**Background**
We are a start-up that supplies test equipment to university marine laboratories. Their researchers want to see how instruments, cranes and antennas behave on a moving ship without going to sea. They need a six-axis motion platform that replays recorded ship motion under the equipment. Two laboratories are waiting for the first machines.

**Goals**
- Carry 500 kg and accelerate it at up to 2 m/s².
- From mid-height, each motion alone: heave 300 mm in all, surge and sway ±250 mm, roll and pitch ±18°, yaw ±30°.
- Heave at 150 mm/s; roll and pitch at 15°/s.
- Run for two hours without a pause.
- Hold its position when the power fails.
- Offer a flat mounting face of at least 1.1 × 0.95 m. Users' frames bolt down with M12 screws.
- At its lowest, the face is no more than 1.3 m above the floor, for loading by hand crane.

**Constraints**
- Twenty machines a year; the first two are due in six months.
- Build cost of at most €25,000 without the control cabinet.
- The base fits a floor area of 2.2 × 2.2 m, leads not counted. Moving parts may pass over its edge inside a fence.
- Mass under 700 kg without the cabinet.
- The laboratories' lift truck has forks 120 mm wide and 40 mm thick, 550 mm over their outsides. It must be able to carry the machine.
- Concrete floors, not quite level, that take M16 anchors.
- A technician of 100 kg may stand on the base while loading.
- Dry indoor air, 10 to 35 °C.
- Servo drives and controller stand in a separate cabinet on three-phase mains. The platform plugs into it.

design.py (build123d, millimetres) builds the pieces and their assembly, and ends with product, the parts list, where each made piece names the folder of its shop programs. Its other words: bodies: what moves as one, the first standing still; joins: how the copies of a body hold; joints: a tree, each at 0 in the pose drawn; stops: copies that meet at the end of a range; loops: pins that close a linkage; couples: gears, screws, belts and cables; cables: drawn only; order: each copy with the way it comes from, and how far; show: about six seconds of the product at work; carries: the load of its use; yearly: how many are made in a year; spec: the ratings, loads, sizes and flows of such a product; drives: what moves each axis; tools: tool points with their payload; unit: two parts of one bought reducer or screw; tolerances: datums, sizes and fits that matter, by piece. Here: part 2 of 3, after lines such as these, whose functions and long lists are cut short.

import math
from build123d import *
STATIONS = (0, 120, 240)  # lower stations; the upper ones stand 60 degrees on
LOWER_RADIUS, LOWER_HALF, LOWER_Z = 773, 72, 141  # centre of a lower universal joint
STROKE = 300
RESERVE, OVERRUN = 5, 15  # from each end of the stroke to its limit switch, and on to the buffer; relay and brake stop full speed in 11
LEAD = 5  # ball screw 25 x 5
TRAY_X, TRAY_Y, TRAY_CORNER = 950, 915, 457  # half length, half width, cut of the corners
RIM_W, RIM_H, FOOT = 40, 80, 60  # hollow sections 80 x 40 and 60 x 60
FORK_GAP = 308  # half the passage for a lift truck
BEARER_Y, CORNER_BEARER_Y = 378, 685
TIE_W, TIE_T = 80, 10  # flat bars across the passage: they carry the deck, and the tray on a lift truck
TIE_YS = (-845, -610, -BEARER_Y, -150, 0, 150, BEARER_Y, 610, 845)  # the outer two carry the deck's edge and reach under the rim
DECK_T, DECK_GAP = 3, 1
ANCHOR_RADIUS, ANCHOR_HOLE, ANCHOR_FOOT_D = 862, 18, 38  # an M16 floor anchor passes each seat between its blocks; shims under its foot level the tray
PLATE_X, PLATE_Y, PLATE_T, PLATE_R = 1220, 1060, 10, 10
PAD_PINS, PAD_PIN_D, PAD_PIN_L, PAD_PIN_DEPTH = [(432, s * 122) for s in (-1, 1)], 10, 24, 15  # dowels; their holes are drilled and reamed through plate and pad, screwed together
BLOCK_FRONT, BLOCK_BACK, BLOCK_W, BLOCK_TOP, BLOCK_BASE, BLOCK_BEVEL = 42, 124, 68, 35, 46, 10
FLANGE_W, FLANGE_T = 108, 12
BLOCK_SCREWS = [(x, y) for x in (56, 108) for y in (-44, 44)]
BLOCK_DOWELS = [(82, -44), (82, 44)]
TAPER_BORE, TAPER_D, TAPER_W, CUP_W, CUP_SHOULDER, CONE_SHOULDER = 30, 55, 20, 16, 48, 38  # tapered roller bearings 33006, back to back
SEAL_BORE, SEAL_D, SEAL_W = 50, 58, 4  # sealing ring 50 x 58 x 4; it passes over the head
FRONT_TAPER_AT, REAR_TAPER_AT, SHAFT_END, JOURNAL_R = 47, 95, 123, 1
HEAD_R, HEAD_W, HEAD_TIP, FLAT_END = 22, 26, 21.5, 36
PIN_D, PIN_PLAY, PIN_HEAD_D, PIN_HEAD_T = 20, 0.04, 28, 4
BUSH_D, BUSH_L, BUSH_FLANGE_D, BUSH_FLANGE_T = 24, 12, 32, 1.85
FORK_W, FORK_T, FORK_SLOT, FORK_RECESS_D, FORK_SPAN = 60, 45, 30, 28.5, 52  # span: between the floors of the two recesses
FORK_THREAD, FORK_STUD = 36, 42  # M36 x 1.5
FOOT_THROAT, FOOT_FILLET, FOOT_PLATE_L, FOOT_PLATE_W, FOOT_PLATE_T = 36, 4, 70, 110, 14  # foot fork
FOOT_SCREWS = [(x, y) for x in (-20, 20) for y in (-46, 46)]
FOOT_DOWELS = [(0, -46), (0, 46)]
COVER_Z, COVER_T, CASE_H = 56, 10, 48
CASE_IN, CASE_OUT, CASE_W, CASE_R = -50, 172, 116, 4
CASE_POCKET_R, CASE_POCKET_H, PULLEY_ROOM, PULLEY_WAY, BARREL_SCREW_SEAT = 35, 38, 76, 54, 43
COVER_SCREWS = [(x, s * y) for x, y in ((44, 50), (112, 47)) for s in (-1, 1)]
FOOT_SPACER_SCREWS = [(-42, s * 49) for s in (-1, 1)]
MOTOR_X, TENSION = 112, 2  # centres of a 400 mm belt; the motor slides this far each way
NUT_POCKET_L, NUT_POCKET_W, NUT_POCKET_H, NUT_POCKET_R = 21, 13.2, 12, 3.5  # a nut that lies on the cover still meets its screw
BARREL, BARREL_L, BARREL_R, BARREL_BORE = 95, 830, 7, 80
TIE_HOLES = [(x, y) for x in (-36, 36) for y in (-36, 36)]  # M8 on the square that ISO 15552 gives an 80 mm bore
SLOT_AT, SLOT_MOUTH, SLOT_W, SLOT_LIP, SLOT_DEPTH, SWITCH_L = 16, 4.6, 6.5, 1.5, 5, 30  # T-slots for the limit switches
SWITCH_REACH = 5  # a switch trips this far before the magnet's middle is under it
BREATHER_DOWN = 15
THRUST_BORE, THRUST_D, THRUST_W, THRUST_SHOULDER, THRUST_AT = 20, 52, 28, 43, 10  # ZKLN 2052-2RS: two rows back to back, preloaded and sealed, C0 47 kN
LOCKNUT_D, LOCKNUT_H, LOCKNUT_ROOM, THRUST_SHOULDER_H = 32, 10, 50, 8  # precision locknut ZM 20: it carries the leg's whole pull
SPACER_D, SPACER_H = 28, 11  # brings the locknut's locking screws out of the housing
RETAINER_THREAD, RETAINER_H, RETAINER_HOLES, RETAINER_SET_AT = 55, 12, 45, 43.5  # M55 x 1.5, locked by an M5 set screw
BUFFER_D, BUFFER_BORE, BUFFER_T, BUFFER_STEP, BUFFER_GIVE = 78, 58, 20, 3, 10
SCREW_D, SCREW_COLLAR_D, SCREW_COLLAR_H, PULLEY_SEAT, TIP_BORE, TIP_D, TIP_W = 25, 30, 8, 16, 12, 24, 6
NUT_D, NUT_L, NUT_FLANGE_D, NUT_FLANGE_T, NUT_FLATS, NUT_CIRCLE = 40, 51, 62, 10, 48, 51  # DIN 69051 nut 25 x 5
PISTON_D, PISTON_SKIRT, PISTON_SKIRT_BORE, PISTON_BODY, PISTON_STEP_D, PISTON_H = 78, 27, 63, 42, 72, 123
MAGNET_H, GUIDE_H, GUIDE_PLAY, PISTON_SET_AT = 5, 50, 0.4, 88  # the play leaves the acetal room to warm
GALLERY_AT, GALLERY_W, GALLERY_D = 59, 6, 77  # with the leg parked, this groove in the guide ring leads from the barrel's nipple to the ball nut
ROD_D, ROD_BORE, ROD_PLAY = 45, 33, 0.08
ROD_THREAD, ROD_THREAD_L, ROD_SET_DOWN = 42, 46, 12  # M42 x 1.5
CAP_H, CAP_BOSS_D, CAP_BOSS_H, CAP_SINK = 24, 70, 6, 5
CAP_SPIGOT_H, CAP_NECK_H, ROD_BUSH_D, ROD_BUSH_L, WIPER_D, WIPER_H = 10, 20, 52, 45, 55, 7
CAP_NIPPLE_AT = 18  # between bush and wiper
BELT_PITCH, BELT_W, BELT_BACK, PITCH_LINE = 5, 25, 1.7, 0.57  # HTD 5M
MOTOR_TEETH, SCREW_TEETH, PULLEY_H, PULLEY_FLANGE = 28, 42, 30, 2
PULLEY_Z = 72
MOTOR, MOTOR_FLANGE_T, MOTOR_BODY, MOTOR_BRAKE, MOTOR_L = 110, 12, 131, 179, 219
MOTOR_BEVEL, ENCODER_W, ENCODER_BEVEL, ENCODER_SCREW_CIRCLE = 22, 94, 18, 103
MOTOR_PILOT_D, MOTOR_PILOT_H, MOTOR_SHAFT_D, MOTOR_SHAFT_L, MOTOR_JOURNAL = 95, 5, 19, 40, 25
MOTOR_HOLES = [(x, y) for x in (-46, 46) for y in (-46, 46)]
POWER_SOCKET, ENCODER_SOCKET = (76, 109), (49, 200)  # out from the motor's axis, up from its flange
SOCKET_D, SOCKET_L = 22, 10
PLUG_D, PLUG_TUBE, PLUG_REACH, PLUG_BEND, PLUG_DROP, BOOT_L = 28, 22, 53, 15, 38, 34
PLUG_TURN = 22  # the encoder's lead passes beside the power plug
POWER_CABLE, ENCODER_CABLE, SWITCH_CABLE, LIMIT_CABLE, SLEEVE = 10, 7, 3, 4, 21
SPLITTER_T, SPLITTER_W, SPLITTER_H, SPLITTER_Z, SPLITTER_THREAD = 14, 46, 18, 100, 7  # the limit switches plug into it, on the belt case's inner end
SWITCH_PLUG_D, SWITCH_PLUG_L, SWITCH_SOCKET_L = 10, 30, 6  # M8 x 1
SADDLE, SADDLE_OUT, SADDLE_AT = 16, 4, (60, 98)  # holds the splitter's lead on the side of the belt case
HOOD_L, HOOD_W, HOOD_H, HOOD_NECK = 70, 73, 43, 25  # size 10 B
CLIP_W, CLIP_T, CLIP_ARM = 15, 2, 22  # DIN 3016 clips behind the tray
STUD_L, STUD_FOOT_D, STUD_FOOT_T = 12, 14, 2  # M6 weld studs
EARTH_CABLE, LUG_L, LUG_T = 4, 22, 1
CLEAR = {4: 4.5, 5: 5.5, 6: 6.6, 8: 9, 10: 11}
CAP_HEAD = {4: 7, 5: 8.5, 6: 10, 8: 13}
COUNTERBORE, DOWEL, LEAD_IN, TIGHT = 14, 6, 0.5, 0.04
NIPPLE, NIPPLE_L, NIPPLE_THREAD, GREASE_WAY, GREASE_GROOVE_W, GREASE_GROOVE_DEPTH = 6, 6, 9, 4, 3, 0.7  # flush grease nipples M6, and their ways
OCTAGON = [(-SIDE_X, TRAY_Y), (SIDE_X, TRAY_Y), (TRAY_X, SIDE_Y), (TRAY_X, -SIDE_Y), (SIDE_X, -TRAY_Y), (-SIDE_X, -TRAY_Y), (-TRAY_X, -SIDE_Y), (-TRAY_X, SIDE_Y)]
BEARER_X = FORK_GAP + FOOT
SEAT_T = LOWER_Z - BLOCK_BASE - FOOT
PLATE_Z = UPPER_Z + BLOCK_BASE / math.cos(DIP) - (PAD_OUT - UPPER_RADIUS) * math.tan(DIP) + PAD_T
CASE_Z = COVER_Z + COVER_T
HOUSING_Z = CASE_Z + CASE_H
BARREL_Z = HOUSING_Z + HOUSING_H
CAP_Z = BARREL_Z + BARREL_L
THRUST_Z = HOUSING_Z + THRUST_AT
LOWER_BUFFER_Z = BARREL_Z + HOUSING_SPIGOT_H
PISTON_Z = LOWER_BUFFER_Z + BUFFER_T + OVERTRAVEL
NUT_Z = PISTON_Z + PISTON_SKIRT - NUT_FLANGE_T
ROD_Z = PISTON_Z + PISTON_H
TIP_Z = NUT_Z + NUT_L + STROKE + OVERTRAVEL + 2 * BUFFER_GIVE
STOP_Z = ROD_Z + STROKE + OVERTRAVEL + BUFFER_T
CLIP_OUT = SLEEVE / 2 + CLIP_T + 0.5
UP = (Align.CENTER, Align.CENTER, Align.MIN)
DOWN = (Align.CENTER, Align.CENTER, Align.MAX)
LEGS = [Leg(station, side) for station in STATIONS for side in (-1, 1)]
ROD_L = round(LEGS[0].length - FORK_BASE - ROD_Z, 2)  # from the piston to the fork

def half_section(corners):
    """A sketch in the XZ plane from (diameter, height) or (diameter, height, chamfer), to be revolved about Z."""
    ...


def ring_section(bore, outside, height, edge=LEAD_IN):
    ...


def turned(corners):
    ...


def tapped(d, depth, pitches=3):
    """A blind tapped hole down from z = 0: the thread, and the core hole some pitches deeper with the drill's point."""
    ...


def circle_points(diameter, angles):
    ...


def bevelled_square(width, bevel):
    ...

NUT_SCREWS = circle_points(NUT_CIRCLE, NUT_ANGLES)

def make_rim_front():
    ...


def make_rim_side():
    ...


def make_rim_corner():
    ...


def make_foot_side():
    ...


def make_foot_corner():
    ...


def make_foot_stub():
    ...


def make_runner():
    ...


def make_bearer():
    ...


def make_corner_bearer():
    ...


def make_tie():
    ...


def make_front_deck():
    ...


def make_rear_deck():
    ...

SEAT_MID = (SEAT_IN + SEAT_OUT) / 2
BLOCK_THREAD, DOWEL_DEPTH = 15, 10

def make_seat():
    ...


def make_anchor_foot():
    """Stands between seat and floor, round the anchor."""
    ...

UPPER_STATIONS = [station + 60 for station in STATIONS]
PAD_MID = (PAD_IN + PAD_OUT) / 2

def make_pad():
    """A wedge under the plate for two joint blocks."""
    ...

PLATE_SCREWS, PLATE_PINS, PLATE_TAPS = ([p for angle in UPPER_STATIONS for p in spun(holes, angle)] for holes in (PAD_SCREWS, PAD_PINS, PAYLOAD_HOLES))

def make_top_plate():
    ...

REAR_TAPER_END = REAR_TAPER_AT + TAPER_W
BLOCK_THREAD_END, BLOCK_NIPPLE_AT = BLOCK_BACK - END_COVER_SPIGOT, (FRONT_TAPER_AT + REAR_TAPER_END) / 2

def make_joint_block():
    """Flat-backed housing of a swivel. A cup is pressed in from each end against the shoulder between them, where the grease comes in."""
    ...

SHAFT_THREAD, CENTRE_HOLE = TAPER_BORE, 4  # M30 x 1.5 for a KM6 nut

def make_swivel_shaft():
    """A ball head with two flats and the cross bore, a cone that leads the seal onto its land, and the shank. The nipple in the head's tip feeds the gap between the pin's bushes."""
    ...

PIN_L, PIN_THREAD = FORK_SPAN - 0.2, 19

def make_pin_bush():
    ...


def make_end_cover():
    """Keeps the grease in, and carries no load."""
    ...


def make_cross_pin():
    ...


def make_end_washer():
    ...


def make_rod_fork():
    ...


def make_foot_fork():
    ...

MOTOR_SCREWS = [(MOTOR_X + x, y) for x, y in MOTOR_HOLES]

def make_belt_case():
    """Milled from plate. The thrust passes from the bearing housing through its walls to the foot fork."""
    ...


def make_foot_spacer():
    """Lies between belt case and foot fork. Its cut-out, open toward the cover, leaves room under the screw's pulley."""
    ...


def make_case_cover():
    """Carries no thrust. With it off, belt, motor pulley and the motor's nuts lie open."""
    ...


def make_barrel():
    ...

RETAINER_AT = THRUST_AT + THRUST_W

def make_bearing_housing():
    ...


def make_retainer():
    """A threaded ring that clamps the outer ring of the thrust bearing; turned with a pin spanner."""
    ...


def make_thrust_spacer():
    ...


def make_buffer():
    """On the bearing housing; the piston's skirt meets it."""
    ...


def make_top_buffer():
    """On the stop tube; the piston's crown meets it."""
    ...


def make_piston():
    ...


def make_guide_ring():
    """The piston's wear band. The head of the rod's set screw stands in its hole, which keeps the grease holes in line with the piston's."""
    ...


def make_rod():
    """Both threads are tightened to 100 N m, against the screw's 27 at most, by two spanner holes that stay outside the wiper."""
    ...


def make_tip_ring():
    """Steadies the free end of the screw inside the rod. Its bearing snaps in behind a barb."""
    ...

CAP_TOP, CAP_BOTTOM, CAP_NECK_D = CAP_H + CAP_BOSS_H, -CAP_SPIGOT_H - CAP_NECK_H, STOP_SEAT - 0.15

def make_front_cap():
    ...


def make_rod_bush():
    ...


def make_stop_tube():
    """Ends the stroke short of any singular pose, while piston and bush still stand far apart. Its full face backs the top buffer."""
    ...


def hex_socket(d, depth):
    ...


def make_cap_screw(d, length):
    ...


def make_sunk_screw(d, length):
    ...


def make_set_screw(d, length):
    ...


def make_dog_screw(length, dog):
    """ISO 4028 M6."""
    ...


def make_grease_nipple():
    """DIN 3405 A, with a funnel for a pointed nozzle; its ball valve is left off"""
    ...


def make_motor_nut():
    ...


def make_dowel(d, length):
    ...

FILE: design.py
def make_locknut(thread, outside, height):
    """A slotted shaft nut; its narrow face, at z = 0, bears on the work."""
    with BuildPart() as nut:
        revolve(half_section([(thread, 0), (outside - 6, 0), (outside, 2), (outside, height), (thread, height)]), Axis.Z)
        with PolarLocations(outside / 2, 4):
            Box(4, 5, 3 * height, mode=Mode.SUBTRACT)
    return nut.part


def make_swivel_cup():
    return turned([(50, TAPER_W - CUP_W), (TAPER_D, TAPER_W - CUP_W, 0.3), (TAPER_D, TAPER_W, 0.6), (45, TAPER_W)])


def make_swivel_cone():
    """Inner ring, rollers and cage as one solid"""
    return turned([(TAPER_BORE, 0, JOURNAL_R), (41, 0), (49.9, 2), (49.9, TAPER_W - CUP_W), (44.9, TAPER_W), (TAPER_BORE, TAPER_W, LEAD_IN)])


def make_swivel_seal():
    return turned([(SEAL_D - 3, 0), (SEAL_D, 0), (SEAL_D, SEAL_W, 0.3), (SEAL_BORE + 2, SEAL_W), (SEAL_BORE, SEAL_W - 1), (SEAL_BORE, SEAL_W - 2.5), (SEAL_D - 3, SEAL_W - 2)])


def make_thrust_outer():
    """Outer ring, both rows of balls and both seals as one solid"""
    return turned([(33.1, 0), (THRUST_D, 0, 0.6), (THRUST_D, THRUST_W, 0.6), (33.1, THRUST_W)])


def make_thrust_inner():
    return turned([(THRUST_BORE, 0, 0.3), (33, 0), (33, THRUST_W), (THRUST_BORE, THRUST_W, 0.3)])


def make_tip_bearing():
    return turned(ring_section(TIP_BORE, TIP_D, TIP_W, 0.3))


def make_tip_washer():
    return turned([(5.3, 0), (15, 0), (15, 1.2), (5.3, 1.2)])


def make_wiper():
    return turned([(ROD_D + 3, 0), (WIPER_D, 0, 0.3), (WIPER_D, WIPER_H), (ROD_D + 5, WIPER_H), (ROD_D + 1, WIPER_H + 3), (ROD_D - ROD_PLAY, WIPER_H + 3), (ROD_D - ROD_PLAY, WIPER_H), (ROD_D + 3, WIPER_H - 3)])


def make_magnet():
    return turned([(PISTON_STEP_D + 0.2, 0), (PISTON_D, 0), (PISTON_D, MAGNET_H), (PISTON_STEP_D + 0.2, MAGNET_H)])


def make_breather():
    with BuildPart() as plug:
        revolve(half_section([(2, -6), (6, -6), (6, 0), (9, 0), (9, 2, LEAD_IN), (2, 2)]), Axis.Z)
        with Locations((0, 0, 2)):
            add(hex_socket(4, 2), mode=Mode.SUBTRACT)
    return plug.part


def make_limit_switch():
    """Drops into the barrel's T-slot from outside; z = 0 is its sensing spot, x = 0 the barrel's face."""
    with BuildPart() as switch:
        Box(SLOT_DEPTH, SLOT_MOUTH, SWITCH_L, align=(Align.MIN, Align.CENTER, Align.CENTER))  # its quarter-turn clamp under the slot's lips is left off
    return switch.part


def make_splitter():
    """Its back lies on the belt case at x = 0; two sockets look up, and the moulded lead leaves below."""
    with BuildPart() as splitter:
        Box(SPLITTER_T, SPLITTER_W, SPLITTER_H, align=(Align.MAX, Align.CENTER, Align.CENTER))
        with Locations(*[(-SPLITTER_T / 2, y, SPLITTER_H / 2) for y in (-SLOT_AT, SLOT_AT)]):
            Hole(8 / 2, SWITCH_SOCKET_L + 1)
        with Locations(Plane.YZ):
            Hole(CLEAR[4] / 2)
    return splitter.part


def make_switch_plug():
    return turned([(0, -SWITCH_SOCKET_L), (8, -SWITCH_SOCKET_L), (8, 0), (SWITCH_PLUG_D, 0), (SWITCH_PLUG_D, SWITCH_PLUG_L - 10), (SWITCH_CABLE + 3, SWITCH_PLUG_L), (0, SWITCH_PLUG_L)])


def make_saddle():
    """A self-adhesive base with its cable tie drawn tight; the lead runs through it along X."""
    with BuildPart() as saddle:
        Box(SADDLE, SADDLE, 1, align=UP)
        Box(5, 2 * SADDLE_OUT, 2 * SADDLE_OUT, align=UP)
        with Locations(Plane.YZ * Pos(Y=SADDLE_OUT)):
            Hole(LIMIT_CABLE / 2)
    return saddle.part


KEY_L, KEY_Z = 22, PULLEY_Z + PULLEY_H / 2


def make_key(width):
    """DIN 6885 A, along Z; its middle lies on the shaft's surface."""
    with BuildPart() as key:
        with BuildSketch(Plane.YZ):
            SlotOverall(KEY_L, width, rotation=90)
        extrude(amount=width / 2, both=True)
    return key.part


THRUST_SEAT = THRUST_BORE + 0.01  # k5
LOCKNUT_Z, SCREW_END = THRUST_Z - SPACER_H, PULLEY_Z + 1
SCREW_KEY_X, MOTOR_KEY_X = PULLEY_SEAT / 2 - 0.5, MOTOR_SHAFT_D / 2 - 0.5


def make_ball_screw():
    """Ground screw with a full collar for the thrust bearing, drawn at its heights in the leg; its ball track is left off"""
    shoulder, seat_end = THRUST_Z + THRUST_W, PULLEY_Z + PULLEY_H
    with BuildPart() as screw:
        revolve(half_section([(0, SCREW_END), (PULLEY_SEAT, SCREW_END, LEAD_IN), (PULLEY_SEAT, seat_end), (THRUST_BORE, seat_end, LEAD_IN), (THRUST_BORE, THRUST_Z),
                              (THRUST_SEAT, THRUST_Z), (THRUST_SEAT, shoulder), (SCREW_COLLAR_D, shoulder), (SCREW_COLLAR_D, shoulder + SCREW_COLLAR_H), (SCREW_D, shoulder + SCREW_COLLAR_H),
                              (SCREW_D, TIP_Z - 4, 1), (TIP_BORE + 3, TIP_Z - 4), (TIP_BORE + 3, TIP_Z), (TIP_BORE, TIP_Z), (TIP_BORE, TIP_Z + TIP_W - 0.3), (0, TIP_Z + TIP_W - 0.3)]), Axis.Z)
        with Locations((SCREW_KEY_X, 0, KEY_Z)):
            add(make_key(5), mode=Mode.SUBTRACT)
        with Locations(Pos(Z=SCREW_END) * Rot(X=180)):
            add(tapped(6, PIN_THREAD), mode=Mode.SUBTRACT)
        with Locations((0, 0, TIP_Z + TIP_W - 0.3)):
            add(tapped(5, 13), mode=Mode.SUBTRACT)
    return screw.part


def make_ball_nut():
    with BuildPart() as nut:
        revolve(half_section([(SCREW_D + 0.1, 0), (NUT_FLANGE_D, 0), (NUT_FLANGE_D, NUT_FLANGE_T), (NUT_D - 0.03, NUT_FLANGE_T), (NUT_D - 0.03, NUT_L, 1), (SCREW_D + 0.1, NUT_L)]), Axis.Z)
        Box(2 * NUT_FLANGE_D, NUT_FLATS, 3 * NUT_L, mode=Mode.INTERSECT)
        with Locations(*NUT_SCREWS):
            Hole(CLEAR[6] / 2)
        with Locations((0, 0, PISTON_Z + GALLERY_AT - NUT_Z)):  # its grease hole
            Cylinder(GREASE_WAY / 2, NUT_D, rotation=(0, -90, 0), align=UP, mode=Mode.SUBTRACT)
    return nut.part


def tip_radius(teeth):
    return teeth * BELT_PITCH / math.tau - PITCH_LINE


def pulley(teeth, bore, key, hub, flanged):
    radius = tip_radius(teeth)
    with BuildPart() as wheel:
        with BuildSketch():
            Circle(radius)
            with PolarLocations(radius - 0.6, teeth):
                Circle(1.6, mode=Mode.SUBTRACT)
        extrude(amount=PULLEY_H)
        if flanged:
            with Locations((0, 0, 0), (0, 0, PULLEY_H - PULLEY_FLANGE)):
                Cylinder(radius + 3, PULLEY_FLANGE, align=UP)
        Cylinder(bore / 2 + 5, PULLEY_H + hub, align=UP)
        Hole(bore / 2)
        Box(bore / 2 + key / 2 - 0.2, key, 3 * PULLEY_H, align=(Align.MIN, Align.CENTER, Align.CENTER), mode=Mode.SUBTRACT)
    return wheel.part


MOTOR_SHOULDER = MOTOR_PILOT_H + 1


def make_screw_pulley():
    """Without flanges, so that the belt slips off it."""
    return pulley(SCREW_TEETH, PULLEY_SEAT, 5, 0, flanged=False)


def make_motor_pulley():
    return pulley(MOTOR_TEETH, MOTOR_SHAFT_D, 6, HOUSING_Z - MOTOR_SHOULDER - PULLEY_Z - PULLEY_H, flanged=True)


def make_belt():
    """The belt's back, as it lies on the tips of both pulleys; its teeth are left off"""
    large, small = tip_radius(SCREW_TEETH), tip_radius(MOTOR_TEETH)
    slant = math.degrees(math.acos((large - small) / MOTOR_X))
    with BuildPart() as belt:
        with BuildSketch():
            for extra, mode in ((BELT_BACK, Mode.ADD), (0, Mode.SUBTRACT)):
                with BuildLine():
                    a = CenterArc((0, 0), large + extra, slant, 360 - 2 * slant)
                    b = CenterArc((MOTOR_X, 0), small + extra, -slant, 2 * slant)
                    Line(a @ 1, b @ 0)
                    Line(b @ 1, a @ 0)
                make_face(mode=mode)
        extrude(amount=BELT_W / 2, both=True)
    return belt.part


def make_motor():
    """Flange, stator housing, brake housing and encoder cap; the sockets look along +X."""
    with BuildPart() as motor:
        with BuildSketch():
            RectangleRounded(MOTOR, MOTOR, 8)
            with Locations(*MOTOR_HOLES):
                Circle(CLEAR[8] / 2, mode=Mode.SUBTRACT)
        extrude(amount=MOTOR_FLANGE_T)
        for bottom, top, width in ((MOTOR_FLANGE_T, MOTOR_BODY - 1, MOTOR), (MOTOR_BODY - 1, MOTOR_BODY + 1, MOTOR - 3), (MOTOR_BODY + 1, MOTOR_BRAKE, MOTOR)):
            with BuildSketch(Plane.XY.offset(bottom)):
                Polygon(*bevelled_square(width, MOTOR_BEVEL), align=None)
                with Locations(*MOTOR_HOLES):
                    Circle(9, mode=Mode.SUBTRACT)
                with GridLocations(12, width, 5, 2):
                    Rectangle(3, 2, mode=Mode.SUBTRACT)
            extrude(amount=top - bottom)
        with BuildSketch(Plane.XY.offset(MOTOR_BRAKE)):
            Polygon(*bevelled_square(ENCODER_W, ENCODER_BEVEL), align=None)
        extrude(amount=MOTOR_L - MOTOR_BRAKE)
        chamfer(motor.edges().group_by(Axis.Z)[-1], 3)
        with Locations(*[(x, y, MOTOR_BRAKE) for x, y in circle_points(ENCODER_SCREW_CIRCLE, (45, 135, 225, 315))]):  # the encoder cap's screws, each in its flute
            Cylinder(5, MOTOR_L - MOTOR_BRAKE, align=UP, mode=Mode.SUBTRACT)
            Cylinder(CAP_HEAD[4] / 2, 4, align=UP)
        Cylinder(MOTOR_PILOT_D / 2, MOTOR_PILOT_H, align=DOWN)
        for (out, up), base in ((POWER_SOCKET, 42), (ENCODER_SOCKET, 30)):
            with Locations(Plane.YZ.offset(out).shift_origin((out, 0, up))):
                Box(base, base, out - ENCODER_W / 2 + 5, align=DOWN)
                Cylinder(SOCKET_D / 2, SOCKET_L, align=UP)
        with Locations((MOTOR / 2, 0, 50)):
            Box(1, 26, 44)  # rating plate
        with Locations((0, 0, MOTOR_BRAKE)):
            Cylinder(MOTOR_JOURNAL / 2 + 0.05, MOTOR_L, align=DOWN, mode=Mode.SUBTRACT)
    return motor.part


def make_motor_shaft():
    with BuildPart() as shaft:
        revolve(half_section([(0, -MOTOR_SHAFT_L), (MOTOR_SHAFT_D, -MOTOR_SHAFT_L, LEAD_IN), (MOTOR_SHAFT_D, -MOTOR_SHOULDER), (MOTOR_JOURNAL, -MOTOR_SHOULDER), (MOTOR_JOURNAL, MOTOR_BRAKE - 0.1), (0, MOTOR_BRAKE - 0.1)]), Axis.Z)
        with Locations((MOTOR_KEY_X, 0, KEY_Z - HOUSING_Z)):
            add(make_key(6), mode=Mode.SUBTRACT)
        with Locations(Pos(Z=-MOTOR_SHAFT_L) * Rot(X=180)):
            add(tapped(6, PIN_THREAD), mode=Mode.SUBTRACT)
    return shaft.part


def make_plug():
    """A right-angle circular plug: coupling nut along X, cable clamp down Z."""
    with BuildPart() as plug:
        with BuildLine(Plane.XZ) as path:
            FilletPolyline((0, 0), (PLUG_REACH, 0), (PLUG_REACH, -PLUG_DROP), radius=PLUG_BEND)
        with BuildSketch(Plane.YZ):
            Circle(PLUG_TUBE / 2 - 0.5)
        sweep(path=path.line)
        with Locations(Plane.YZ):
            add(turned([(0, 0), (PLUG_D, 0, 1), (PLUG_D, 15, 1), (PLUG_D - 4, 15), (PLUG_D - 4, 19), (PLUG_D - 1, 19, 1), (PLUG_D - 1, 30, 1), (0, 30)]))
            Cylinder(SOCKET_D / 2, SOCKET_L, align=UP, mode=Mode.SUBTRACT)
        with Locations((PLUG_REACH, 0, -PLUG_DROP)):
            Cylinder(PLUG_D / 2 - 1, 17, align=UP)
            with Locations((0, 0, 5)):
                Box(9, PLUG_D + 8, 8)
    return plug.part


def make_boot():
    return turned([(POWER_CABLE, 0), (17, 0), (14, -BOOT_L), (POWER_CABLE, -BOOT_L)])


def make_cabinet_plug():
    """Hood of a heavy-duty connector, lying on the floor; the cable enters along X."""
    with BuildPart() as hood:
        Box(HOOD_L, HOOD_W, HOOD_H, align=(Align.MIN, Align.CENTER, Align.CENTER))
        fillet(hood.edges().filter_by(Axis.X), 5)
        with Locations(Plane.YZ):
            Cylinder(17, HOOD_NECK, align=DOWN)
    return hood.part


def make_weld_stud():
    return turned([(0, -STUD_FOOT_T), (STUD_FOOT_D, -STUD_FOOT_T), (STUD_FOOT_D, 0), (6, 0), (6, STUD_L, 0.6), (0, STUD_L)])


def make_stud_nut():
    with BuildPart() as nut:
        with BuildSketch():
            RegularPolygon(10 / 2, 6, major_radius=False)
        extrude(amount=5.2)
        Cylinder(9.4 / 2, 7, align=UP)
        Hole(6 / 2)
    return nut.part


def make_cable_clip():
    """A rubber-lined P-clip: its eye at the origin, its loop out along X, the sleeve through it along Y."""
    with BuildPart() as clip:
        with BuildSketch():
            Circle(CLIP_W / 2)
            Rectangle(CLIP_ARM, CLIP_W, align=(Align.MIN, Align.CENTER))
            Circle(CLEAR[6] / 2, mode=Mode.SUBTRACT)
        extrude(amount=CLIP_T)
        with Locations((CLIP_ARM, 0, CLIP_OUT)):
            Cylinder(SLEEVE / 2 + CLIP_T, CLIP_W, rotation=(90, 0, 0))
            Cylinder(SLEEVE / 2, CLIP_W, rotation=(90, 0, 0), mode=Mode.SUBTRACT)
    return clip.part


def make_earth_lug():
    with BuildPart() as lug:
        with BuildSketch():
            Circle(6)
            Rectangle(LUG_L - 2, EARTH_CABLE, align=(Align.MIN, Align.CENTER))
            Circle(CLEAR[6] / 2, mode=Mode.SUBTRACT)
        extrude(amount=LUG_T)
        with Locations(Plane.YZ.offset(LUG_L) * Pos(Y=EARTH_CABLE / 2 + LUG_T - 0.2)):
            Cylinder(EARTH_CABLE / 2 + 0.6, 10, align=DOWN)
    return lug.part


# ---------------------------------------------------------------- places
def edge(start, end, z=0):
    """The place of a tube whose long edge runs from start to end, with the tube on its right."""
    return Pos(*start, z) * Rot(Z=math.degrees(math.atan2(end[1] - start[1], end[0] - start[0])))


def pattern(frames, holes, z=0, turn=Location()):
    return [frame * Pos(x, y, z) * turn for frame in frames for x, y in holes]


FLIP, HALVES = Rot(X=180), (Location(), Rot(Z=180))
TO_X = Rot(Y=90)  # turns a piece's Z onto X
RIM = [edge(OCTAGON[k], OCTAGON[(k + 1) % 8], FOOT) for k in range(8)]
TIER = [edge(OCTAGON[k], OCTAGON[(k + 1) % 8]) for k in range(8)]
STUBS = [half * place for half in HALVES for place in (Pos(FORK_GAP, TRAY_Y), Pos(FORK_GAP, -TRAY_Y, FOOT) * FLIP)]
BEARERS = [half * Pos(BEARER_X, y + FOOT / 2) for half, ys in zip(HALVES, ((-BEARER_Y, -LOWER_HALF, LOWER_HALF, BEARER_Y), (-BEARER_Y, 0, BEARER_Y))) for y in ys]
CORNER_BEARERS = [HALVES[1] * Pos(BEARER_X, FOOT / 2 - CORNER_BEARER_Y), HALVES[1] * Pos(BEARER_X, CORNER_BEARER_Y - FOOT / 2, FOOT) * FLIP]
PADS = [Rot(Z=angle) * Pos(PAD_MID, 0, PLATE_Z) for angle in UPPER_STATIONS]
BARRELS, RODS, MOTORS = [leg.barrel for leg in LEGS], [leg.rod for leg in LEGS], [leg.motor for leg in LEGS]
# The twelve joints: the six lower ones, then the six upper ones.
BLOCKS = [leg.lower_block for leg in LEGS] + [leg.upper_block for leg in LEGS]
BORES = [block * Plane.YZ.location for block in BLOCKS]
SHAFTS = [leg.lower_shaft for leg in LEGS] + [leg.upper_shaft for leg in LEGS]
PINS = [shaft * Rot(X=-90 * leg.side) for shaft, leg in zip(SHAFTS, LEGS + LEGS)]  # Z along the pin, away from the neighbouring leg
TAPERS = (Pos(Z=FRONT_TAPER_AT), Pos(Z=REAR_TAPER_END) * FLIP)
BUSHES = [side * Pos(Z=-HEAD_W / 2 - BUSH_FLANGE_T) * Rot(Z=90) for side in (Location(), FLIP)]  # their grooves lie across the leg's thrust
PULLEY_ENDS = [barrel * Pos(x, 0, PULLEY_Z) * FLIP for barrel in BARRELS for x in (0, MOTOR_X)]
WASHERS = [pin * Pos(Z=FORK_SPAN / 2) for pin in PINS] + PULLEY_ENDS
SOCKETS = [leg.motor * Pos(out, 0, up) * Rot(X=-leg.side * turn) for leg in LEGS for (out, up), turn in ((POWER_SOCKET, 0), (ENCODER_SOCKET, PLUG_TURN))]
MAGNET_Z = PISTON_Z + PISTON_BODY
SWITCHES = [(-BARREL / 2, y, MAGNET_Z + MAGNET_H / 2 + travel) for y, travel in ((-SLOT_AT, -RESERVE - SWITCH_REACH), (SLOT_AT, STROKE + RESERVE + SWITCH_REACH))]
SWITCH_PLUGS = [(CASE_IN - SPLITTER_T / 2, y, SPLITTER_Z + SPLITTER_H / 2) for _, y, _ in SWITCHES]
SADDLES = [leg.barrel * Pos(SADDLE_AT[0], -leg.side * CASE_W / 2, SADDLE_AT[1]) * Rot(X=90 * leg.side) for leg in LEGS]
# Six points to grease on each leg: the blocks' bearings, the pins' bushes, then the ball nuts and the rod bushes.
NIPPLES = [block * Pos(BLOCK_NIPPLE_AT, 0, BLOCK_TOP) for block in BLOCKS] + [shaft * Pos(Z=-HEAD_TIP) * FLIP for shaft in SHAFTS]
NIPPLES += [barrel * Pos(-BARREL / 2, 0, z) * Rot(Y=-90) for z in (PISTON_Z + GALLERY_AT, CAP_Z + CAP_NIPPLE_AT) for barrel in BARRELS]

# Each leg's leads gather in a sleeve that lies loose, is clipped to the back of the tray and ends in a plug for the cabinet.
ON_DECK, ON_RIM, ON_FLOOR = FOOT + DECK_T + SLEEVE / 2 + 1, FOOT + RIM_H + SLEEVE / 2 + 2, HOOD_H / 2
SLEEVE_HANGS = 190  # above this height a sleeve hangs on its leads and swings with the leg
BACK_CORNER, BACK = 5, 6  # the sides of the octagon that carry the clips
CLIP_AFTER, CLIP_Z, CLIP_SLOPE = 125, 105, 30
CROSSINGS = ((608, 135), (743, 45), (218, 45), (128, 135))  # where a sleeve crosses the back of the rim, and how far out its plug lies


def between_feet(leg):
    """The two sleeves pass between the belt cases one above the other."""
    return [tuple(Vector(r - leg.side * out, leg.side * y, z + leg.side * up).rotate(Axis.Z, leg.station))
            for r, y, z, out, up in ((835, 0, 260, 10, 6), (795, 0, 195, 10, 6), (750, 5, 125, 7, 7), (680, 12, ON_DECK + 3, 0, 0))]


def on_deck(*points, lift=0):
    return [(x, y, ON_DECK + lift) for x, y in points]


def beside(side, *points):
    """Points along a side of the tray, out from it, and up from the floor."""
    return [tuple((TIER[side] * Pos(point)).position) for point in points]


def on_wall(side, along, z, turn):
    """The place of a stud on the tray's outer wall: Z out, X turned up from the side's direction."""
    return TIER[side] * Pos(along, STUD_FOOT_T, z) * Rot(X=-90) * Rot(Z=-turn)


CLIPS = [on_wall(BACK, along + CLIP_AFTER, CLIP_Z, 90 - CLIP_SLOPE) * Pos(X=-CLIP_ARM) for along, _ in CROSSINGS]
CLIPS += [on_wall(BACK_CORNER, along, z, -90) for along, z in ((320, 80), (420, 38))]  # far enough along to leave slack for the legs' swing
EARTH_STUD = on_wall(BACK_CORNER, 520, FOOT + RIM_H / 2, -CLIP_SLOPE)
STUDS = [*CLIPS, EARTH_STUD]


def through_clip(k):
    return [tuple((CLIPS[k] * Pos(CLIP_ARM, y * (1 if k < len(CROSSINGS) else -1), CLIP_OUT)).position) for y in (-CLIP_W, 0, CLIP_W)]


def over_rim(k):
    """Across the back of the rim, through the clip and down to the floor"""
    along, out = CROSSINGS[k]
    return (beside(BACK, (along, -RIM_W / 2, ON_RIM), (along + 55, CLIP_OUT, ON_RIM - 12)) + through_clip(k)
            + beside(BACK, (along + 230, CLIP_OUT + out / 2, 45), (along + 320, out, ON_FLOOR), (along + 345, out, ON_FLOOR)))


SLEEVES = [
    between_feet(LEGS[0]) + on_deck((580, 45), (450, 70), (300, 72), (140, 122), (-20, 172), (-205, 168), (-380, 130), (-550, 136)) + on_deck((-730, 130), lift=24) + on_deck((-835, 122), lift=54) + over_rim(0),
    between_feet(LEGS[1]) + on_deck((585, 72), (450, 98), (305, 105), (150, 152), (-15, 200), (-205, 193), (-380, 153), (-550, 159)) + on_deck((-730, 195), lift=24) + on_deck((-835, 235), lift=54) + over_rim(1),
    [(-403, 898, 229), (-418, 928, 172), (-455, 950, 110), (-540, 925, 75), (-660, 790, 90), (-765, 672, 138), (-800, 580, ON_RIM), (-815, 500, ON_RIM - 8), (-822, 430, 115)]
    + on_deck((-815, 340), lift=6) + on_deck((-798, 212), (-743, 35), (-760, -130)) + on_deck((-835, -245), lift=50) + over_rim(2),
    [(-598, 748, 245), (-600, 736, 185), (-612, 712, 118)] + on_deck((-662, 662), lift=4) + on_deck((-735, 590), (-785, 490), (-790, 348), (-774, 212), (-719, 35), (-736, -138))
    + on_deck((-770, -270), lift=10) + on_deck((-840, -345), lift=55) + over_rim(3),
    [(-520, -846, 226), (-548, -880, 180), (-570, -890, 122)] + beside(BACK_CORNER, (125, 45, 65), (220, 30, 56)) + through_clip(4) + beside(BACK_CORNER, (450, 45, 25), (600, 75, 12))
    + [(-1060, -490, 16), (-1090, -410, ON_FLOOR)],
    [(-498, -858, 229), (-524, -892, 182), (-542, -898, 122)] + beside(BACK_CORNER, (90, 20, 48), (170, 30, 13), (250, 62, 12), (335, 36, 13)) + through_clip(5) + beside(BACK_CORNER, (560, 20, 12))
    + [(-980, -470, 16), (-1000, -410, ON_FLOOR)],
]
CABINET_PLUGS = [Pos(route[-1]) * Rot(Z=90) * Pos(X=HOOD_NECK) for route in SLEEVES]


if __name__ == "__main__":
    rim_front, rim_side, rim_corner, foot_side, foot_corner = make_rim_front(), make_rim_side(), make_rim_corner(), make_foot_side(), make_foot_corner()
    foot_stub, runner, bearer, corner_bearer, tie, seat, pad = make_foot_stub(), make_runner(), make_bearer(), make_corner_bearer(), make_tie(), make_seat(), make_pad()
    anchor_foot, joint_block, swivel_shaft, pin_bush, end_cover = make_anchor_foot(), make_joint_block(), make_swivel_shaft(), make_pin_bush(), make_end_cover()
    swivel_cup, swivel_cone, swivel_seal, swivel_nut = make_swivel_cup(), make_swivel_cone(), make_swivel_seal(), make_locknut(SHAFT_THREAD, 45, 7)
    cross_pin, end_washer, rod_fork, foot_fork, belt_case, case_cover = make_cross_pin(), make_end_washer(), make_rod_fork(), make_foot_fork(), make_belt_case(), make_case_cover()
    foot_spacer, barrel, bearing_housing, retainer, thrust_spacer = make_foot_spacer(), make_barrel(), make_bearing_housing(), make_retainer(), make_thrust_spacer()
    buffer, top_buffer, grease_nipple, splitter, switch_plug, saddle = make_buffer(), make_top_buffer(), make_grease_nipple(), make_splitter(), make_switch_plug(), make_saddle()
    piston, guide_ring, rod, tip_ring, front_cap, rod_bush, stop_tube = make_piston(), make_guide_ring(), make_rod(), make_tip_ring(), make_front_cap(), make_rod_bush(), make_stop_tube()
    thrust_outer, thrust_inner, thrust_nut, tip_bearing, tip_washer = make_thrust_outer(), make_thrust_inner(), make_locknut(THRUST_BORE, LOCKNUT_D, LOCKNUT_H), make_tip_bearing(), make_tip_washer()
    wiper, magnet, breather, limit_switch, ball_screw, ball_nut = make_wiper(), make_magnet(), make_breather(), make_limit_switch(), make_ball_screw(), make_ball_nut()
    screw_pulley, motor_pulley, belt, screw_key, motor_key = make_screw_pulley(), make_motor_pulley(), make_belt(), make_key(5), make_key(6)
    motor, motor_shaft, plug, boot, cabinet_plug, motor_nut = make_motor(), make_motor_shaft(), make_plug(), make_boot(), make_cabinet_plug(), make_motor_nut()
    m8x25, m8x40, m8x50, m8x55, m6x20, m5x12, m4x20 = (make_cap_screw(*size) for size in ((8, 25), (8, 40), (8, 50), (8, 55), (6, 20), (5, 12), (4, 20)))
    sunk_m6x20, sunk_m10x20, set_m5x12, dog_m6x20, dog_m6x6 = make_sunk_screw(6, 20), make_sunk_screw(10, 20), make_set_screw(5, 12), make_dog_screw(20, 3), make_dog_screw(6, 1.6)
    dowel_20, dowel_30, pad_dowel = make_dowel(DOWEL, 20), make_dowel(DOWEL, 30), make_dowel(PAD_PIN_D, PAD_PIN_L)
    weld_stud, cable_clip, stud_nut = make_weld_stud(), make_cable_clip(), make_stud_nut()

    assembly = Compound(children=[
        *[half * edge((FORK_GAP, -TRAY_Y), (FORK_GAP, TRAY_Y)) * runner for half in HALVES],  # Runner
        *[place * foot_stub for place in STUBS],  # Foot stub
        *[place * foot_corner for place in TIER[1::2]],  # Foot corner
        *[place * foot_side for place in TIER[2::4]],  # Foot side
        *[place * bearer for place in BEARERS],  # Bearer
        *[place * corner_bearer for place in CORNER_BEARERS],  # Corner bearer

        *[Pos(0, y, FOOT - TIE_T / 2) * tie for y in TIE_YS],  # Tie
        *[place * rim_front for place in RIM[0::4]],  # Rim front
        *[place * rim_corner for place in RIM[1::2]],  # Rim corner
        *[place * rim_side for place in RIM[2::4]],  # Rim side
        Pos(Z=FOOT) * make_front_deck(),  # Front deck-1
        Pos(Z=FOOT) * make_rear_deck(),  # Rear deck-1
        *[Rot(Z=angle) * Pos(SEAT_MID, 0, FOOT + SEAT_T) * seat for angle in STATIONS],  # Seat
        *[Rot(Z=angle) * Pos(X=ANCHOR_RADIUS) * anchor_foot for angle in STATIONS],  # Anchor foot
        Pos(Z=PLATE_Z) * make_top_plate(),  # Top plate-1
        *[place * pad for place in PADS],  # Pad
        *[Pos(x, y, PLATE_Z + PLATE_T) * sunk_m10x20 for x, y in PLATE_SCREWS],  # Pad screw
        *[Pos(x, y, PLATE_Z - PAD_PIN_DEPTH) * pad_dowel for x, y in PLATE_PINS],  # Pad dowel
        *[place * joint_block for place in BLOCKS],  # Joint block
        *[place * m8x25 for place in pattern(BLOCKS, BLOCK_SCREWS, FLANGE_T - BLOCK_BASE)],  # Block screw
        *[place * dowel_20 for place in pattern(BLOCKS, BLOCK_DOWELS, -BLOCK_BASE - DOWEL_DEPTH)],  # Block dowel
        *[bore * Pos(Z=BLOCK_FRONT + LEAD_IN) * swivel_seal for bore in BORES],  # Swivel seal
        *[bore * place * swivel_cup for bore in BORES for place in TAPERS],  # Swivel cup
        *[bore * place * swivel_cone for bore in BORES for place in TAPERS],  # Swivel cone
        *[bore * Pos(Z=BLOCK_BACK) * end_cover for bore in BORES],  # End cover
        *[place * swivel_shaft for place in SHAFTS],  # Swivel shaft
        *[place * Pos(Z=REAR_TAPER_END) * swivel_nut for place in SHAFTS],  # Swivel nut
        *[pin * place * pin_bush for pin in PINS for place in BUSHES],  # Pin bush
        *[place * grease_nipple for place in NIPPLES],  # Grease nipple
        *[pin * Pos(Z=-FORK_SPAN / 2) * cross_pin for pin in PINS],  # Cross pin
        *[place * end_washer for place in WASHERS],  # End washer
        *[place * Pos(Z=PIN_HEAD_T) * sunk_m6x20 for place in WASHERS],  # Washer screw
        *[place * foot_fork for place in BARRELS],  # Foot fork
        *[place * m8x40 for place in pattern(BARRELS, FOOT_SCREWS, COVER_Z - FOOT_PLATE_T, FLIP)],  # Foot screw
        *[place * dowel_30 for place in pattern(BARRELS, FOOT_DOWELS, COVER_Z - DOWEL_DEPTH)],  # Foot dowel
        *[place * Pos(Z=COVER_Z) * foot_spacer for place in BARRELS],  # Foot spacer
        *[place * Pos(Z=COVER_Z) * case_cover for place in BARRELS],  # Case cover
        *[place * m6x20 for place in pattern(BARRELS, FOOT_SPACER_SCREWS + COVER_SCREWS, COVER_Z, FLIP)],  # Case screw
        *[place * Pos(Z=CASE_Z) * belt_case for place in BARRELS],  # Belt case
        *[place * m8x50 for place in pattern(BARRELS, TIE_HOLES, CASE_Z + BARREL_SCREW_SEAT, FLIP)],  # Barrel screw
        *[place * Pos(Z=HOUSING_Z) * bearing_housing for place in BARRELS],  # Bearing housing
        *[place * Pos(Z=THRUST_Z) * thrust_outer for place in BARRELS],  # Thrust outer
        *[place * Pos(Z=THRUST_Z) * thrust_inner for place in BARRELS],  # Thrust inner
        *[place * Pos(Z=HOUSING_Z + RETAINER_AT) * retainer for place in BARRELS],  # Retainer
        *[place * Pos(RETAINER_THREAD / 2 + 12, 0, HOUSING_Z + RETAINER_SET_AT) * TO_X * set_m5x12 for place in BARRELS],  # Retainer set screw
        *[place * Pos(Z=LOCKNUT_Z) * thrust_spacer for place in BARRELS],  # Thrust spacer
        *[place * Pos(Z=LOCKNUT_Z) * FLIP * thrust_nut for place in BARRELS],  # Thrust nut
        *[place * Pos(Z=LOWER_BUFFER_Z) * buffer for place in BARRELS],  # Buffer
        *[place * Pos(Z=STOP_Z - BUFFER_T) * top_buffer for place in BARRELS],  # Top buffer
        *[place * Pos(Z=BARREL_Z) * barrel for place in BARRELS],  # Barrel
        *[place * Pos(BARREL / 2, 0, CAP_Z - BREATHER_DOWN) * TO_X * breather for place in BARRELS],  # Breather
        *[place * Pos(spot) * limit_switch for place in BARRELS for spot in SWITCHES],  # Limit switch
        *[place * Pos(CASE_IN, 0, SPLITTER_Z) * splitter for place in BARRELS],  # Splitter
        *[place * Pos(CASE_IN - SPLITTER_T, 0, SPLITTER_Z) * Rot(Y=-90) * m4x20 for place in BARRELS],  # Splitter screw
        *[place * Pos(spot) * switch_plug for place in BARRELS for spot in SWITCH_PLUGS],  # Switch plug
        *[place * saddle for place in SADDLES],  # Saddle
        *[place * Pos(Z=CAP_Z) * front_cap for place in BARRELS],  # Front cap
        *[place * m8x40 for place in pattern(BARRELS, TIE_HOLES, CAP_Z + CAP_H - CAP_SINK)],  # Cap screw
        *[place * Pos(Z=CAP_Z + CAP_BOTTOM) * rod_bush for place in BARRELS],  # Rod bush
        *[place * Pos(Z=CAP_Z + CAP_TOP - WIPER_H) * wiper for place in BARRELS],  # Wiper
        *[place * Pos(Z=STOP_Z) * stop_tube for place in BARRELS],  # Stop tube
        *[place * ball_screw for place in BARRELS],  # Ball screw
        *[place * Pos(Z=TIP_Z) * tip_bearing for place in BARRELS],  # Tip bearing
        *[place * Pos(Z=TIP_Z) * tip_ring for place in BARRELS],  # Tip ring
        *[place * Pos(Z=TIP_Z + TIP_W) * tip_washer for place in BARRELS],  # Tip washer
        *[place * Pos(Z=TIP_Z + TIP_W + 1.2) * m5x12 for place in BARRELS],  # Tip screw
        *[place * Pos(Z=NUT_Z) * ball_nut for place in RODS],  # Ball nut
        *[place * m6x20 for place in pattern(RODS, NUT_SCREWS, NUT_Z, FLIP)],  # Nut screw
        *[place * Pos(Z=PISTON_Z) * piston for place in RODS],  # Piston
        *[place * Pos(Z=MAGNET_Z) * magnet for place in RODS],  # Magnet
        *[place * Pos(Z=MAGNET_Z + MAGNET_H) * guide_ring for place in RODS],  # Guide ring
        *[place * Pos(ROD_THREAD / 2 + 17, 0, PISTON_Z + PISTON_SET_AT) * TO_X * dog_m6x20 for place in RODS],  # Piston set screw
        *[place * Pos(Z=ROD_Z) * rod for place in RODS],  # Rod
        *[place * Pos(FORK_THREAD / 2 + 4.4, 0, ROD_Z + ROD_L - ROD_SET_DOWN) * TO_X * dog_m6x6 for place in RODS],  # Fork set screw
        *[leg.rod * Pos(Z=leg.length) * FLIP * rod_fork for leg in LEGS],  # Rod fork
        *[place * Pos(SCREW_KEY_X, 0, KEY_Z) * screw_key for place in BARRELS],  # Screw key
        *[place * Pos(Z=PULLEY_Z) * screw_pulley for place in BARRELS],  # Screw pulley
        *[place * Pos(Z=KEY_Z) * belt for place in BARRELS],  # Belt
        *[place * Pos(MOTOR_X, 0, PULLEY_Z) * motor_pulley for place in BARRELS],  # Motor pulley
        *[place * Pos(MOTOR_X + MOTOR_KEY_X, 0, KEY_Z) * motor_key for place in BARRELS],  # Motor key
        *[place * motor for place in MOTORS],  # Motor
        *[place * motor_shaft for place in MOTORS],  # Motor shaft
        *[place * m8x55 for place in pattern(MOTORS, MOTOR_HOLES, MOTOR_FLANGE_T)],  # Motor screw
        *[place * motor_nut for place in pattern(BARRELS, MOTOR_SCREWS, CASE_Z + NUT_POCKET_H, FLIP)],  # Motor nut
        *[place * plug for place in SOCKETS],  # Plug
        *[place * Pos(PLUG_REACH, 0, -PLUG_DROP) * boot for place in SOCKETS],  # Boot
        *[place * cabinet_plug for place in CABINET_PLUGS],  # Cabinet plug
        *[place * weld_stud for place in STUDS],  # Weld stud
        *[place * cable_clip for place in CLIPS],  # Cable clip
        EARTH_STUD * make_earth_lug(),  # Earth lug-1
        *[place * Pos(Z=LUG_T if place is EARTH_STUD else CLIP_T) * stud_nut for place in STUDS],  # Stud nut
    ])


# ---------------------------------------------------------------- the product
SIX = range(len(LEGS))
STEEL, ALLOY, C45, ALUMINIUM, BRONZE = "mild steel S235", "alloy steel 42CrMo4", "steel C45", "aluminium 6061-T6", "phosphor bronze"
BLUE, BLACK, BLACK_ANODISED = "#0a78dc paint", "blackened steel", "#1a1a1c anodised aluminium"
RATIO = SCREW_TEETH / MOTOR_TEETH
MOTOR_RATED, MOTOR_PEAK, MOTOR_RPM, EFFICIENCY = 6, 18, 3000, 0.85  # N m
THRUST = math.tau * RATIO * EFFICIENCY * 1000 / LEAD  # newtons at the rod for each N m of the motor
SPEED = math.floor(MOTOR_RPM / 60 / RATIO * LEAD)  # mm/s at the rod
PAYLOAD = 500


def made(name, material, finish, **more):
    return {name: {"folder": name.lower().replace(" ", "_"), "material": material, "finish": finish, **more}}


def thread(male, d, pitch, start, end):
    return {"male": male, "d": d, "pitch": pitch, "from": list(start), "to": list(end)}


def along_z(male, d, pitch, start, end):
    return thread(male, d, pitch, (0, 0, start), (0, 0, end))


def bought(name, material, finish, grams, *threads):
    return {"bought": name, "material": material, "finish": finish, "grams": grams, **({"threads": list(threads)} if threads else {})}


def of(piece, k, count=1):
    """The copies of a piece that belong to leg or joint k."""
    return [f"{piece}-{k * count + i + 1}" for i in range(count)]


def one(piece, k):
    return f"{piece}-{k + 1}"


def every(piece, count):
    return of(piece, 0, count)


def gather(k, *pieces):
    return [name for piece in pieces for name in (of(piece, k) if isinstance(piece, str) else of(piece[0], k, piece[1]))]


def put(copies, way=None, travel=0):
    step = {"put": [copies] if isinstance(copies, str) else copies}
    return step if way is None else {**step, "from": list(way), "travel": travel}


def nipple(row, j):
    return one("Grease nipple", {"block": 0, "head": 12, "barrel": 24, "cap": 30}[row] + j)


def block_copies(j):
    return gather(j, "Joint block", ("Block screw", 4), ("Block dowel", 2), "Swivel seal", ("Swivel cup", 2), "End cover") + [nipple("block", j)]


def shaft_copies(j):
    return gather(j, "Swivel shaft", "Swivel nut", ("Swivel cone", 2), ("Pin bush", 2)) + [nipple("head", j)]


def pin_copies(j):
    return gather(j, "Cross pin", "End washer", "Washer screw")


def leg_bodies(k):
    n = k + 1
    return {
        f"lower head {n}": shaft_copies(k),
        f"cylinder {n}": pin_copies(k) + [nipple("barrel", k), nipple("cap", k)] + gather(
            k, "Foot fork", ("Foot screw", 4), ("Foot dowel", 2), "Foot spacer", "Case cover", ("Case screw", 6), "Belt case", ("Barrel screw", 4), "Bearing housing", "Thrust outer", "Retainer", "Retainer set screw",
            "Buffer", "Barrel", "Breather", ("Limit switch", 2), "Splitter", "Splitter screw", ("Switch plug", 2), "Saddle", "Front cap", ("Cap screw", 4), "Rod bush", "Wiper", "Stop tube", "Top buffer",
            "Motor", ("Motor screw", 4), ("Motor nut", 4), ("Plug", 2), ("Boot", 2)),
        f"screw {n}": gather(k, "Ball screw", "Thrust inner", "Thrust spacer", "Thrust nut", "Tip bearing", "Tip ring", "Tip washer", "Tip screw", "Screw key", "Screw pulley") + gather(12 + 2 * k, "End washer", "Washer screw"),
        f"rotor {n}": gather(k, "Motor shaft", "Motor key", "Motor pulley") + gather(13 + 2 * k, "End washer", "Washer screw"),
        f"rod {n}": pin_copies(k + 6) + gather(k, "Ball nut", ("Nut screw", 6), "Piston", "Magnet", "Guide ring", "Piston set screw", "Rod", "Fork set screw", "Rod fork"),
        f"upper head {n}": shaft_copies(k + 6),
    }


def hinge(name, on, moves, at, axis, span=None):
    return {"name": name, "type": "hinge", "on": on, "moves": moves, "at": list(at), "axis": list(axis), **({"range": span} if span else {})}


def leg_joints(k):
    """The rod turns with its nut: that is the leg's sixth freedom. The passive ranges cover every mix of shortest and longest legs; they have no stops of their own."""
    leg, n = LEGS[k], k + 1
    return [
        hinge(f"lower swivel {n}", "base", f"lower head {n}", leg.foot, leg.lower_swivel * -leg.side, [-31, 22]),
        hinge(f"lower pin {n}", f"lower head {n}", f"cylinder {n}", leg.foot, leg.lower_pin, [-18, 25]),
        {"name": f"leg {n}", "type": "turn-slide", "on": f"cylinder {n}", "moves": f"rod {n}", "at": list(leg.foot), "axis": list(leg.axis), "range": {"slide": [0, STROKE], "turn": [-51, 51]}},
        hinge(f"screw {n}", f"cylinder {n}", f"screw {n}", leg.foot, leg.axis),
        hinge(f"motor {n}", f"cylinder {n}", f"rotor {n}", leg.motor.position, leg.axis),
        hinge(f"upper pin {n}", f"rod {n}", f"upper head {n}", leg.top, leg.upper_pin, [-37, 37]),
    ]


# Dowels (m6), seals and wipers are drawn at their nominal size; their oversize as sold makes the press fit
# Every screw and the rod's two threads are set with medium-strength thread locker, which is listed as no join
def joint_joins(j):
    shaft, block = one("Swivel shaft", j), one("Joint block", j)
    return ([[part, shaft, "press"] for part in [one("Swivel cone", 2 * j), *of("Pin bush", j, 2)]]
            + [[part, block, "press"] for part in gather(j, "Swivel seal", ("Swivel cup", 2), ("Block dowel", 2))])


def leg_joins(k):
    part = lambda piece: one(piece, k)
    return [
        [part("Rod bush"), part("Front cap"), "press"], [part("Wiper"), part("Front cap"), "press"], [part("Stop tube"), part("Front cap"), "glue"],
        [part("Buffer"), part("Bearing housing"), "glue"], [part("Top buffer"), part("Stop tube"), "glue"], [part("Guide ring"), part("Piston"), "press"], [part("Tip ring"), part("Tip bearing"), "snap"],
        [part("Thrust inner"), part("Ball screw"), "press"], [part("Saddle"), part("Belt case"), "glue"], *[[dowel, part("Belt case"), "press"] for dowel in of("Foot dowel", k, 2)],
        *[[switch, part("Barrel"), "clamp"] for switch in of("Limit switch", k, 2)], *[[boot, plug, "glue"] for boot, plug in zip(of("Boot", k, 2), of("Plug", k, 2))],
    ]


PAD_JOINS = [[dowel, one("Pad", p), "press"] for p in range(len(PADS)) for dowel in of("Pad dowel", p, 2)]


# MIG welds: the mitres all round, the two tiers and the deck in stitches. The studs go on before painting, and are masked.
RIM_RING = [name for k in range(4) for name in (one("Rim side" if k % 2 else "Rim front", k // 2), one("Rim corner", k))]
FOOT_RINGS = [[one("Runner", h), one("Foot stub", 2 * h), one("Foot corner", 2 * h), one("Foot side", h), one("Foot corner", 2 * h + 1), one("Foot stub", 2 * h + 1)] for h in (0, 1)]
WELDS = [(ring[k - 1], ring[k]) for ring in (RIM_RING, *FOOT_RINGS) for k in range(len(ring))]
WELDS += [(one("Bearer", k), one(piece, k // 4)) for k in range(len(BEARERS)) for piece in ("Runner", "Foot side")]
WELDS += [(one("Corner bearer", k), other) for k in (0, 1) for other in ("Runner-2", one("Foot corner", 3 - k))]
TIES = every("Tie", len(TIE_YS))
WELDS += [(tie, runner) for tie in TIES for runner in every("Runner", 2)] + [(TIES[-1], "Rim front-1"), (TIES[0], "Rim front-2")]
WELDS += list(zip(every("Anchor foot", 3), every("Seat", 3)))
WELDS += [(one(f"Rim {kind}", k), one(f"Foot {kind}", k)) for kind, count in (("corner", 4), ("side", 2)) for k in range(count)]
WELDS += [("Seat-1", "Bearer-2"), ("Seat-1", "Bearer-3"), ("Seat-2", "Runner-2"), ("Seat-2", "Corner bearer-1"), ("Seat-3", "Runner-2"), ("Seat-3", "Corner bearer-2")]
WELDS += [("Front deck-1", other) for other in ("Rear deck-1", "Foot corner-2", "Foot corner-3", "Foot side-1", "Foot side-2")] + [("Rear deck-1", other) for other in ("Foot corner-1", "Foot corner-4")]
WELDS += [(deck, other) for deck, ties in (("Front deck-1", TIES[:-2]), ("Rear deck-1", TIES[-3:])) for other in ties + every("Runner", 2)]
WELDS += list(zip(every("Weld stud", len(STUDS)), ["Rim side-2"] * 4 + ["Rim corner-3", "Foot corner-3", "Rim corner-3"]))


def tray_steps():
    seats = [{"group": f"seat {i + 1}", "steps": [put(one("Seat", i)), put(one("Anchor foot", i), (0, 0, -1), 20)]} for i in range(len(STATIONS))]
    singles = FOOT_RINGS[0] + TIES + FOOT_RINGS[1] + every("Bearer", len(BEARERS)) + every("Corner bearer", 2) + ["@" + seat["group"] for seat in seats] + ["Front deck-1", "Rear deck-1"] + RIM_RING
    studs = [put(one("Weld stud", i), Plane(stud).z_dir, 20) for i, stud in enumerate(STUDS)]
    return seats + [put(singles[0])] + [put(name, (0, 0, 1), 200) for name in singles[1:]] + studs


def joint_steps(j):
    """One universal joint on the bench. Each ring is pressed by its own face: the front cone onto the shaft, the cups into the block. The rear cone slides on, and the seal goes last, over the head."""
    back, pin, top = Plane(BLOCKS[j]).x_dir, Plane(PINS[j]).z_dir, Plane(BLOCKS[j]).z_dir
    (front_cup, rear_cup), (front_cone, rear_cone), bushes = of("Swivel cup", j, 2), of("Swivel cone", j, 2), of("Pin bush", j, 2)
    return [
        {"group": f"head {j + 1}", "steps": [put(one("Swivel shaft", j)), put(bushes[0], -pin, 30), put(bushes[1], pin, 30), put(front_cone, back, 90), put(nipple("head", j), -back, 15)]},
        {"group": f"joint {j + 1}", "steps": [
            put(one("Joint block", j)), put(front_cup, -back, 35), put(rear_cup, back, 35), put(f"@head {j + 1}", -back, 90), put(rear_cone, back, 35), put(one("Swivel nut", j), back, 20),
            put(one("Swivel seal", j), -back, 80), put(one("End cover", j), back, 15), put(nipple("block", j), top, 15)]},
    ]


def cylinder_steps(k):
    leg, n = LEGS[k], k + 1
    part, up, down, out, aside = (lambda piece: one(piece, k)), leg.axis, -leg.axis, Plane(leg.barrel).x_dir, Plane(leg.rod).x_dir
    case_screws = of("Case screw", k, 6)
    return [
        {"group": f"piston {n}", "steps": [put(part("Piston")), put(part("Magnet"), up, 90), put(part("Guide ring"), up, 90)]},
        {"group": f"tip {n}", "steps": [put(part("Tip ring")), put(part("Tip bearing"), down, 20)]},
        {"group": f"housing {n}", "steps": [put(part("Bearing housing")), put([part("Thrust outer"), part("Thrust inner")], up, 60), put(part("Retainer"), up, 30),
                                            put(part("Retainer set screw"), out, 20), put(part("Buffer"), up, 20)]},
        {"group": f"barrel {n}", "steps": [put(part("Barrel")), put(of("Limit switch", k, 2), -out, 20), put(part("Breather"), out, 20), put(nipple("barrel", k), -out, 15)]},
        {"group": f"cap {n}", "steps": [put(part("Front cap")), put(part("Rod bush"), down, 60), put(part("Wiper"), up, 20), put(nipple("cap", k), -out, 15),
                                        put(part("Stop tube"), down, 40), put(part("Top buffer"), down, 20)]},
        {"group": f"motor {n}", "steps": [put([part("Motor"), part("Motor shaft")]), put(part("Motor key"), out, 20)]},
        # The belt is a closed loop that is laid round both pulleys before they go on their shafts
        {"group": f"pulleys {n}", "steps": [put([part("Screw pulley"), part("Motor pulley")]), {"put": [part("Belt")], "in_place": "wound"}]},
        *[{"group": f"plug {i + 1}", "steps": [put(one("Plug", i)), put(one("Boot", i), -Plane(SOCKETS[i]).z_dir, 20)]} for i in (2 * k, 2 * k + 1)],
        {"group": f"cylinder {n}", "steps": [
            put([part("Ball screw"), part("Ball nut")]), put(f"@piston {n}", up, 440), put(of("Nut screw", k, 6), down, 40),
            put(f"@tip {n}", up, 20), put(part("Tip washer"), up, 20), put(part("Tip screw"), up, 20), put(part("Rod"), up, 370), put(part("Piston set screw"), aside, 30),
            put(f"@housing {n}", down, 120), put(part("Thrust spacer"), down, 70), put(part("Thrust nut"), down, 60), put(part("Screw key"), out, 20),
            put(f"@barrel {n}", up, 950), put(f"@cap {n}", up, 500), put(of("Cap screw", k, 4), up, 50), put(part("Rod fork"), up, 60), put(part("Fork set screw"), aside, 20),
            put(part("Belt case"), down, 60), put(of("Barrel screw", k, 4), down, 100), put(f"@motor {n}", up, 60), put(of("Motor nut", k, 4), down, 30), put(of("Motor screw", k, 4), up, 60),
            put(f"@pulleys {n}", down, 60), put(of("End washer", k + 6, 2), down, 20), put(of("Washer screw", k + 6, 2), down, 30),
            put(of("Foot dowel", k, 2), down, 20), put(part("Foot spacer"), down, 30), put(case_screws[:2], down, 30), put(part("Foot fork"), down, 20), put(of("Foot screw", k, 4), down, 50),
            put(part("Case cover"), out, 150), put(case_screws[2:], down, 30),
            put(part("Splitter"), -out, 20), put(part("Splitter screw"), -out, 30), put(of("Switch plug", k, 2), up, 15), put(part("Saddle"), Plane(SADDLES[k]).z_dir, 15),
            put(f"@plug {2 * k + 1}", out, 20), put(f"@plug {2 * k + 2}", out, 20)]},
    ]


def pin_steps(j):
    out, clear = Plane(PINS[j]).z_dir, Plane(BLOCKS[j]).x_dir * -350
    return [{"put": [one(piece, j)], "path": [list(out * travel), list(clear)]} for piece, travel in (("Cross pin", -FORK_W + 2), ("End washer", 12), ("Washer screw", 25))]


def order():
    """The pads are doweled and screwed to the plate on the bench. A jig holds the legs and their upper blocks while the plate comes down on them; it is left out"""
    steps = [step for j in range(12) for step in joint_steps(j)] + [step for k in SIX for step in cylinder_steps(k)] + tray_steps()
    for k in SIX:
        steps += [put(of("Block dowel", k, 2), (0, 0, 1), 20), put(f"@joint {k + 1}", (0, 0, 1), 100), put(of("Block screw", k, 4), (0, 0, 1), 40)]
    for k, leg in enumerate(LEGS):
        steps += [put(f"@cylinder {k + 1}", leg.axis, 80), *pin_steps(k)]
    for k, leg in enumerate(LEGS):
        steps += [put(f"@joint {k + 7}", leg.axis, 60), *pin_steps(k + 6)]
    steps += [{"group": f"pad {p + 1}", "steps": [put(one("Pad", p)), put(of("Pad dowel", p, 2), (0, 0, 1), 25)]} for p in range(len(PADS))]
    steps += [{"group": "top", "steps": [put("Top plate-1"), *[put(f"@pad {p + 1}", (0, 0, -1), 30) for p in range(len(PADS))], put(every("Pad screw", len(PLATE_SCREWS)), (0, 0, 1), 30)]}]
    steps += [put("@top", (0, 0, 1), 80)]
    for p in range(len(PADS)):
        pair = [6 + 2 * p + 1, 6 + (2 * p + 2) % 6]
        block = Plane(BLOCKS[pair[0]])
        steps += [{"put": [name for j in pair for name in of(piece, j, count)], "path": [list(block.z_dir * 85), list(block.x_dir * 200)]} for piece, count in (("Block dowel", 2), ("Block screw", 4))]
    steps += [put(every("Cabinet plug", len(LEGS)), (0, 0, 1), 60)]
    for i, (stud, held) in enumerate(zip(STUDS, every("Cable clip", len(CLIPS)) + ["Earth lug-1"])):
        steps += [put(held, Plane(stud).z_dir, 15), put(one("Stud nut", i), Plane(stud).z_dir, 15)]
    return steps
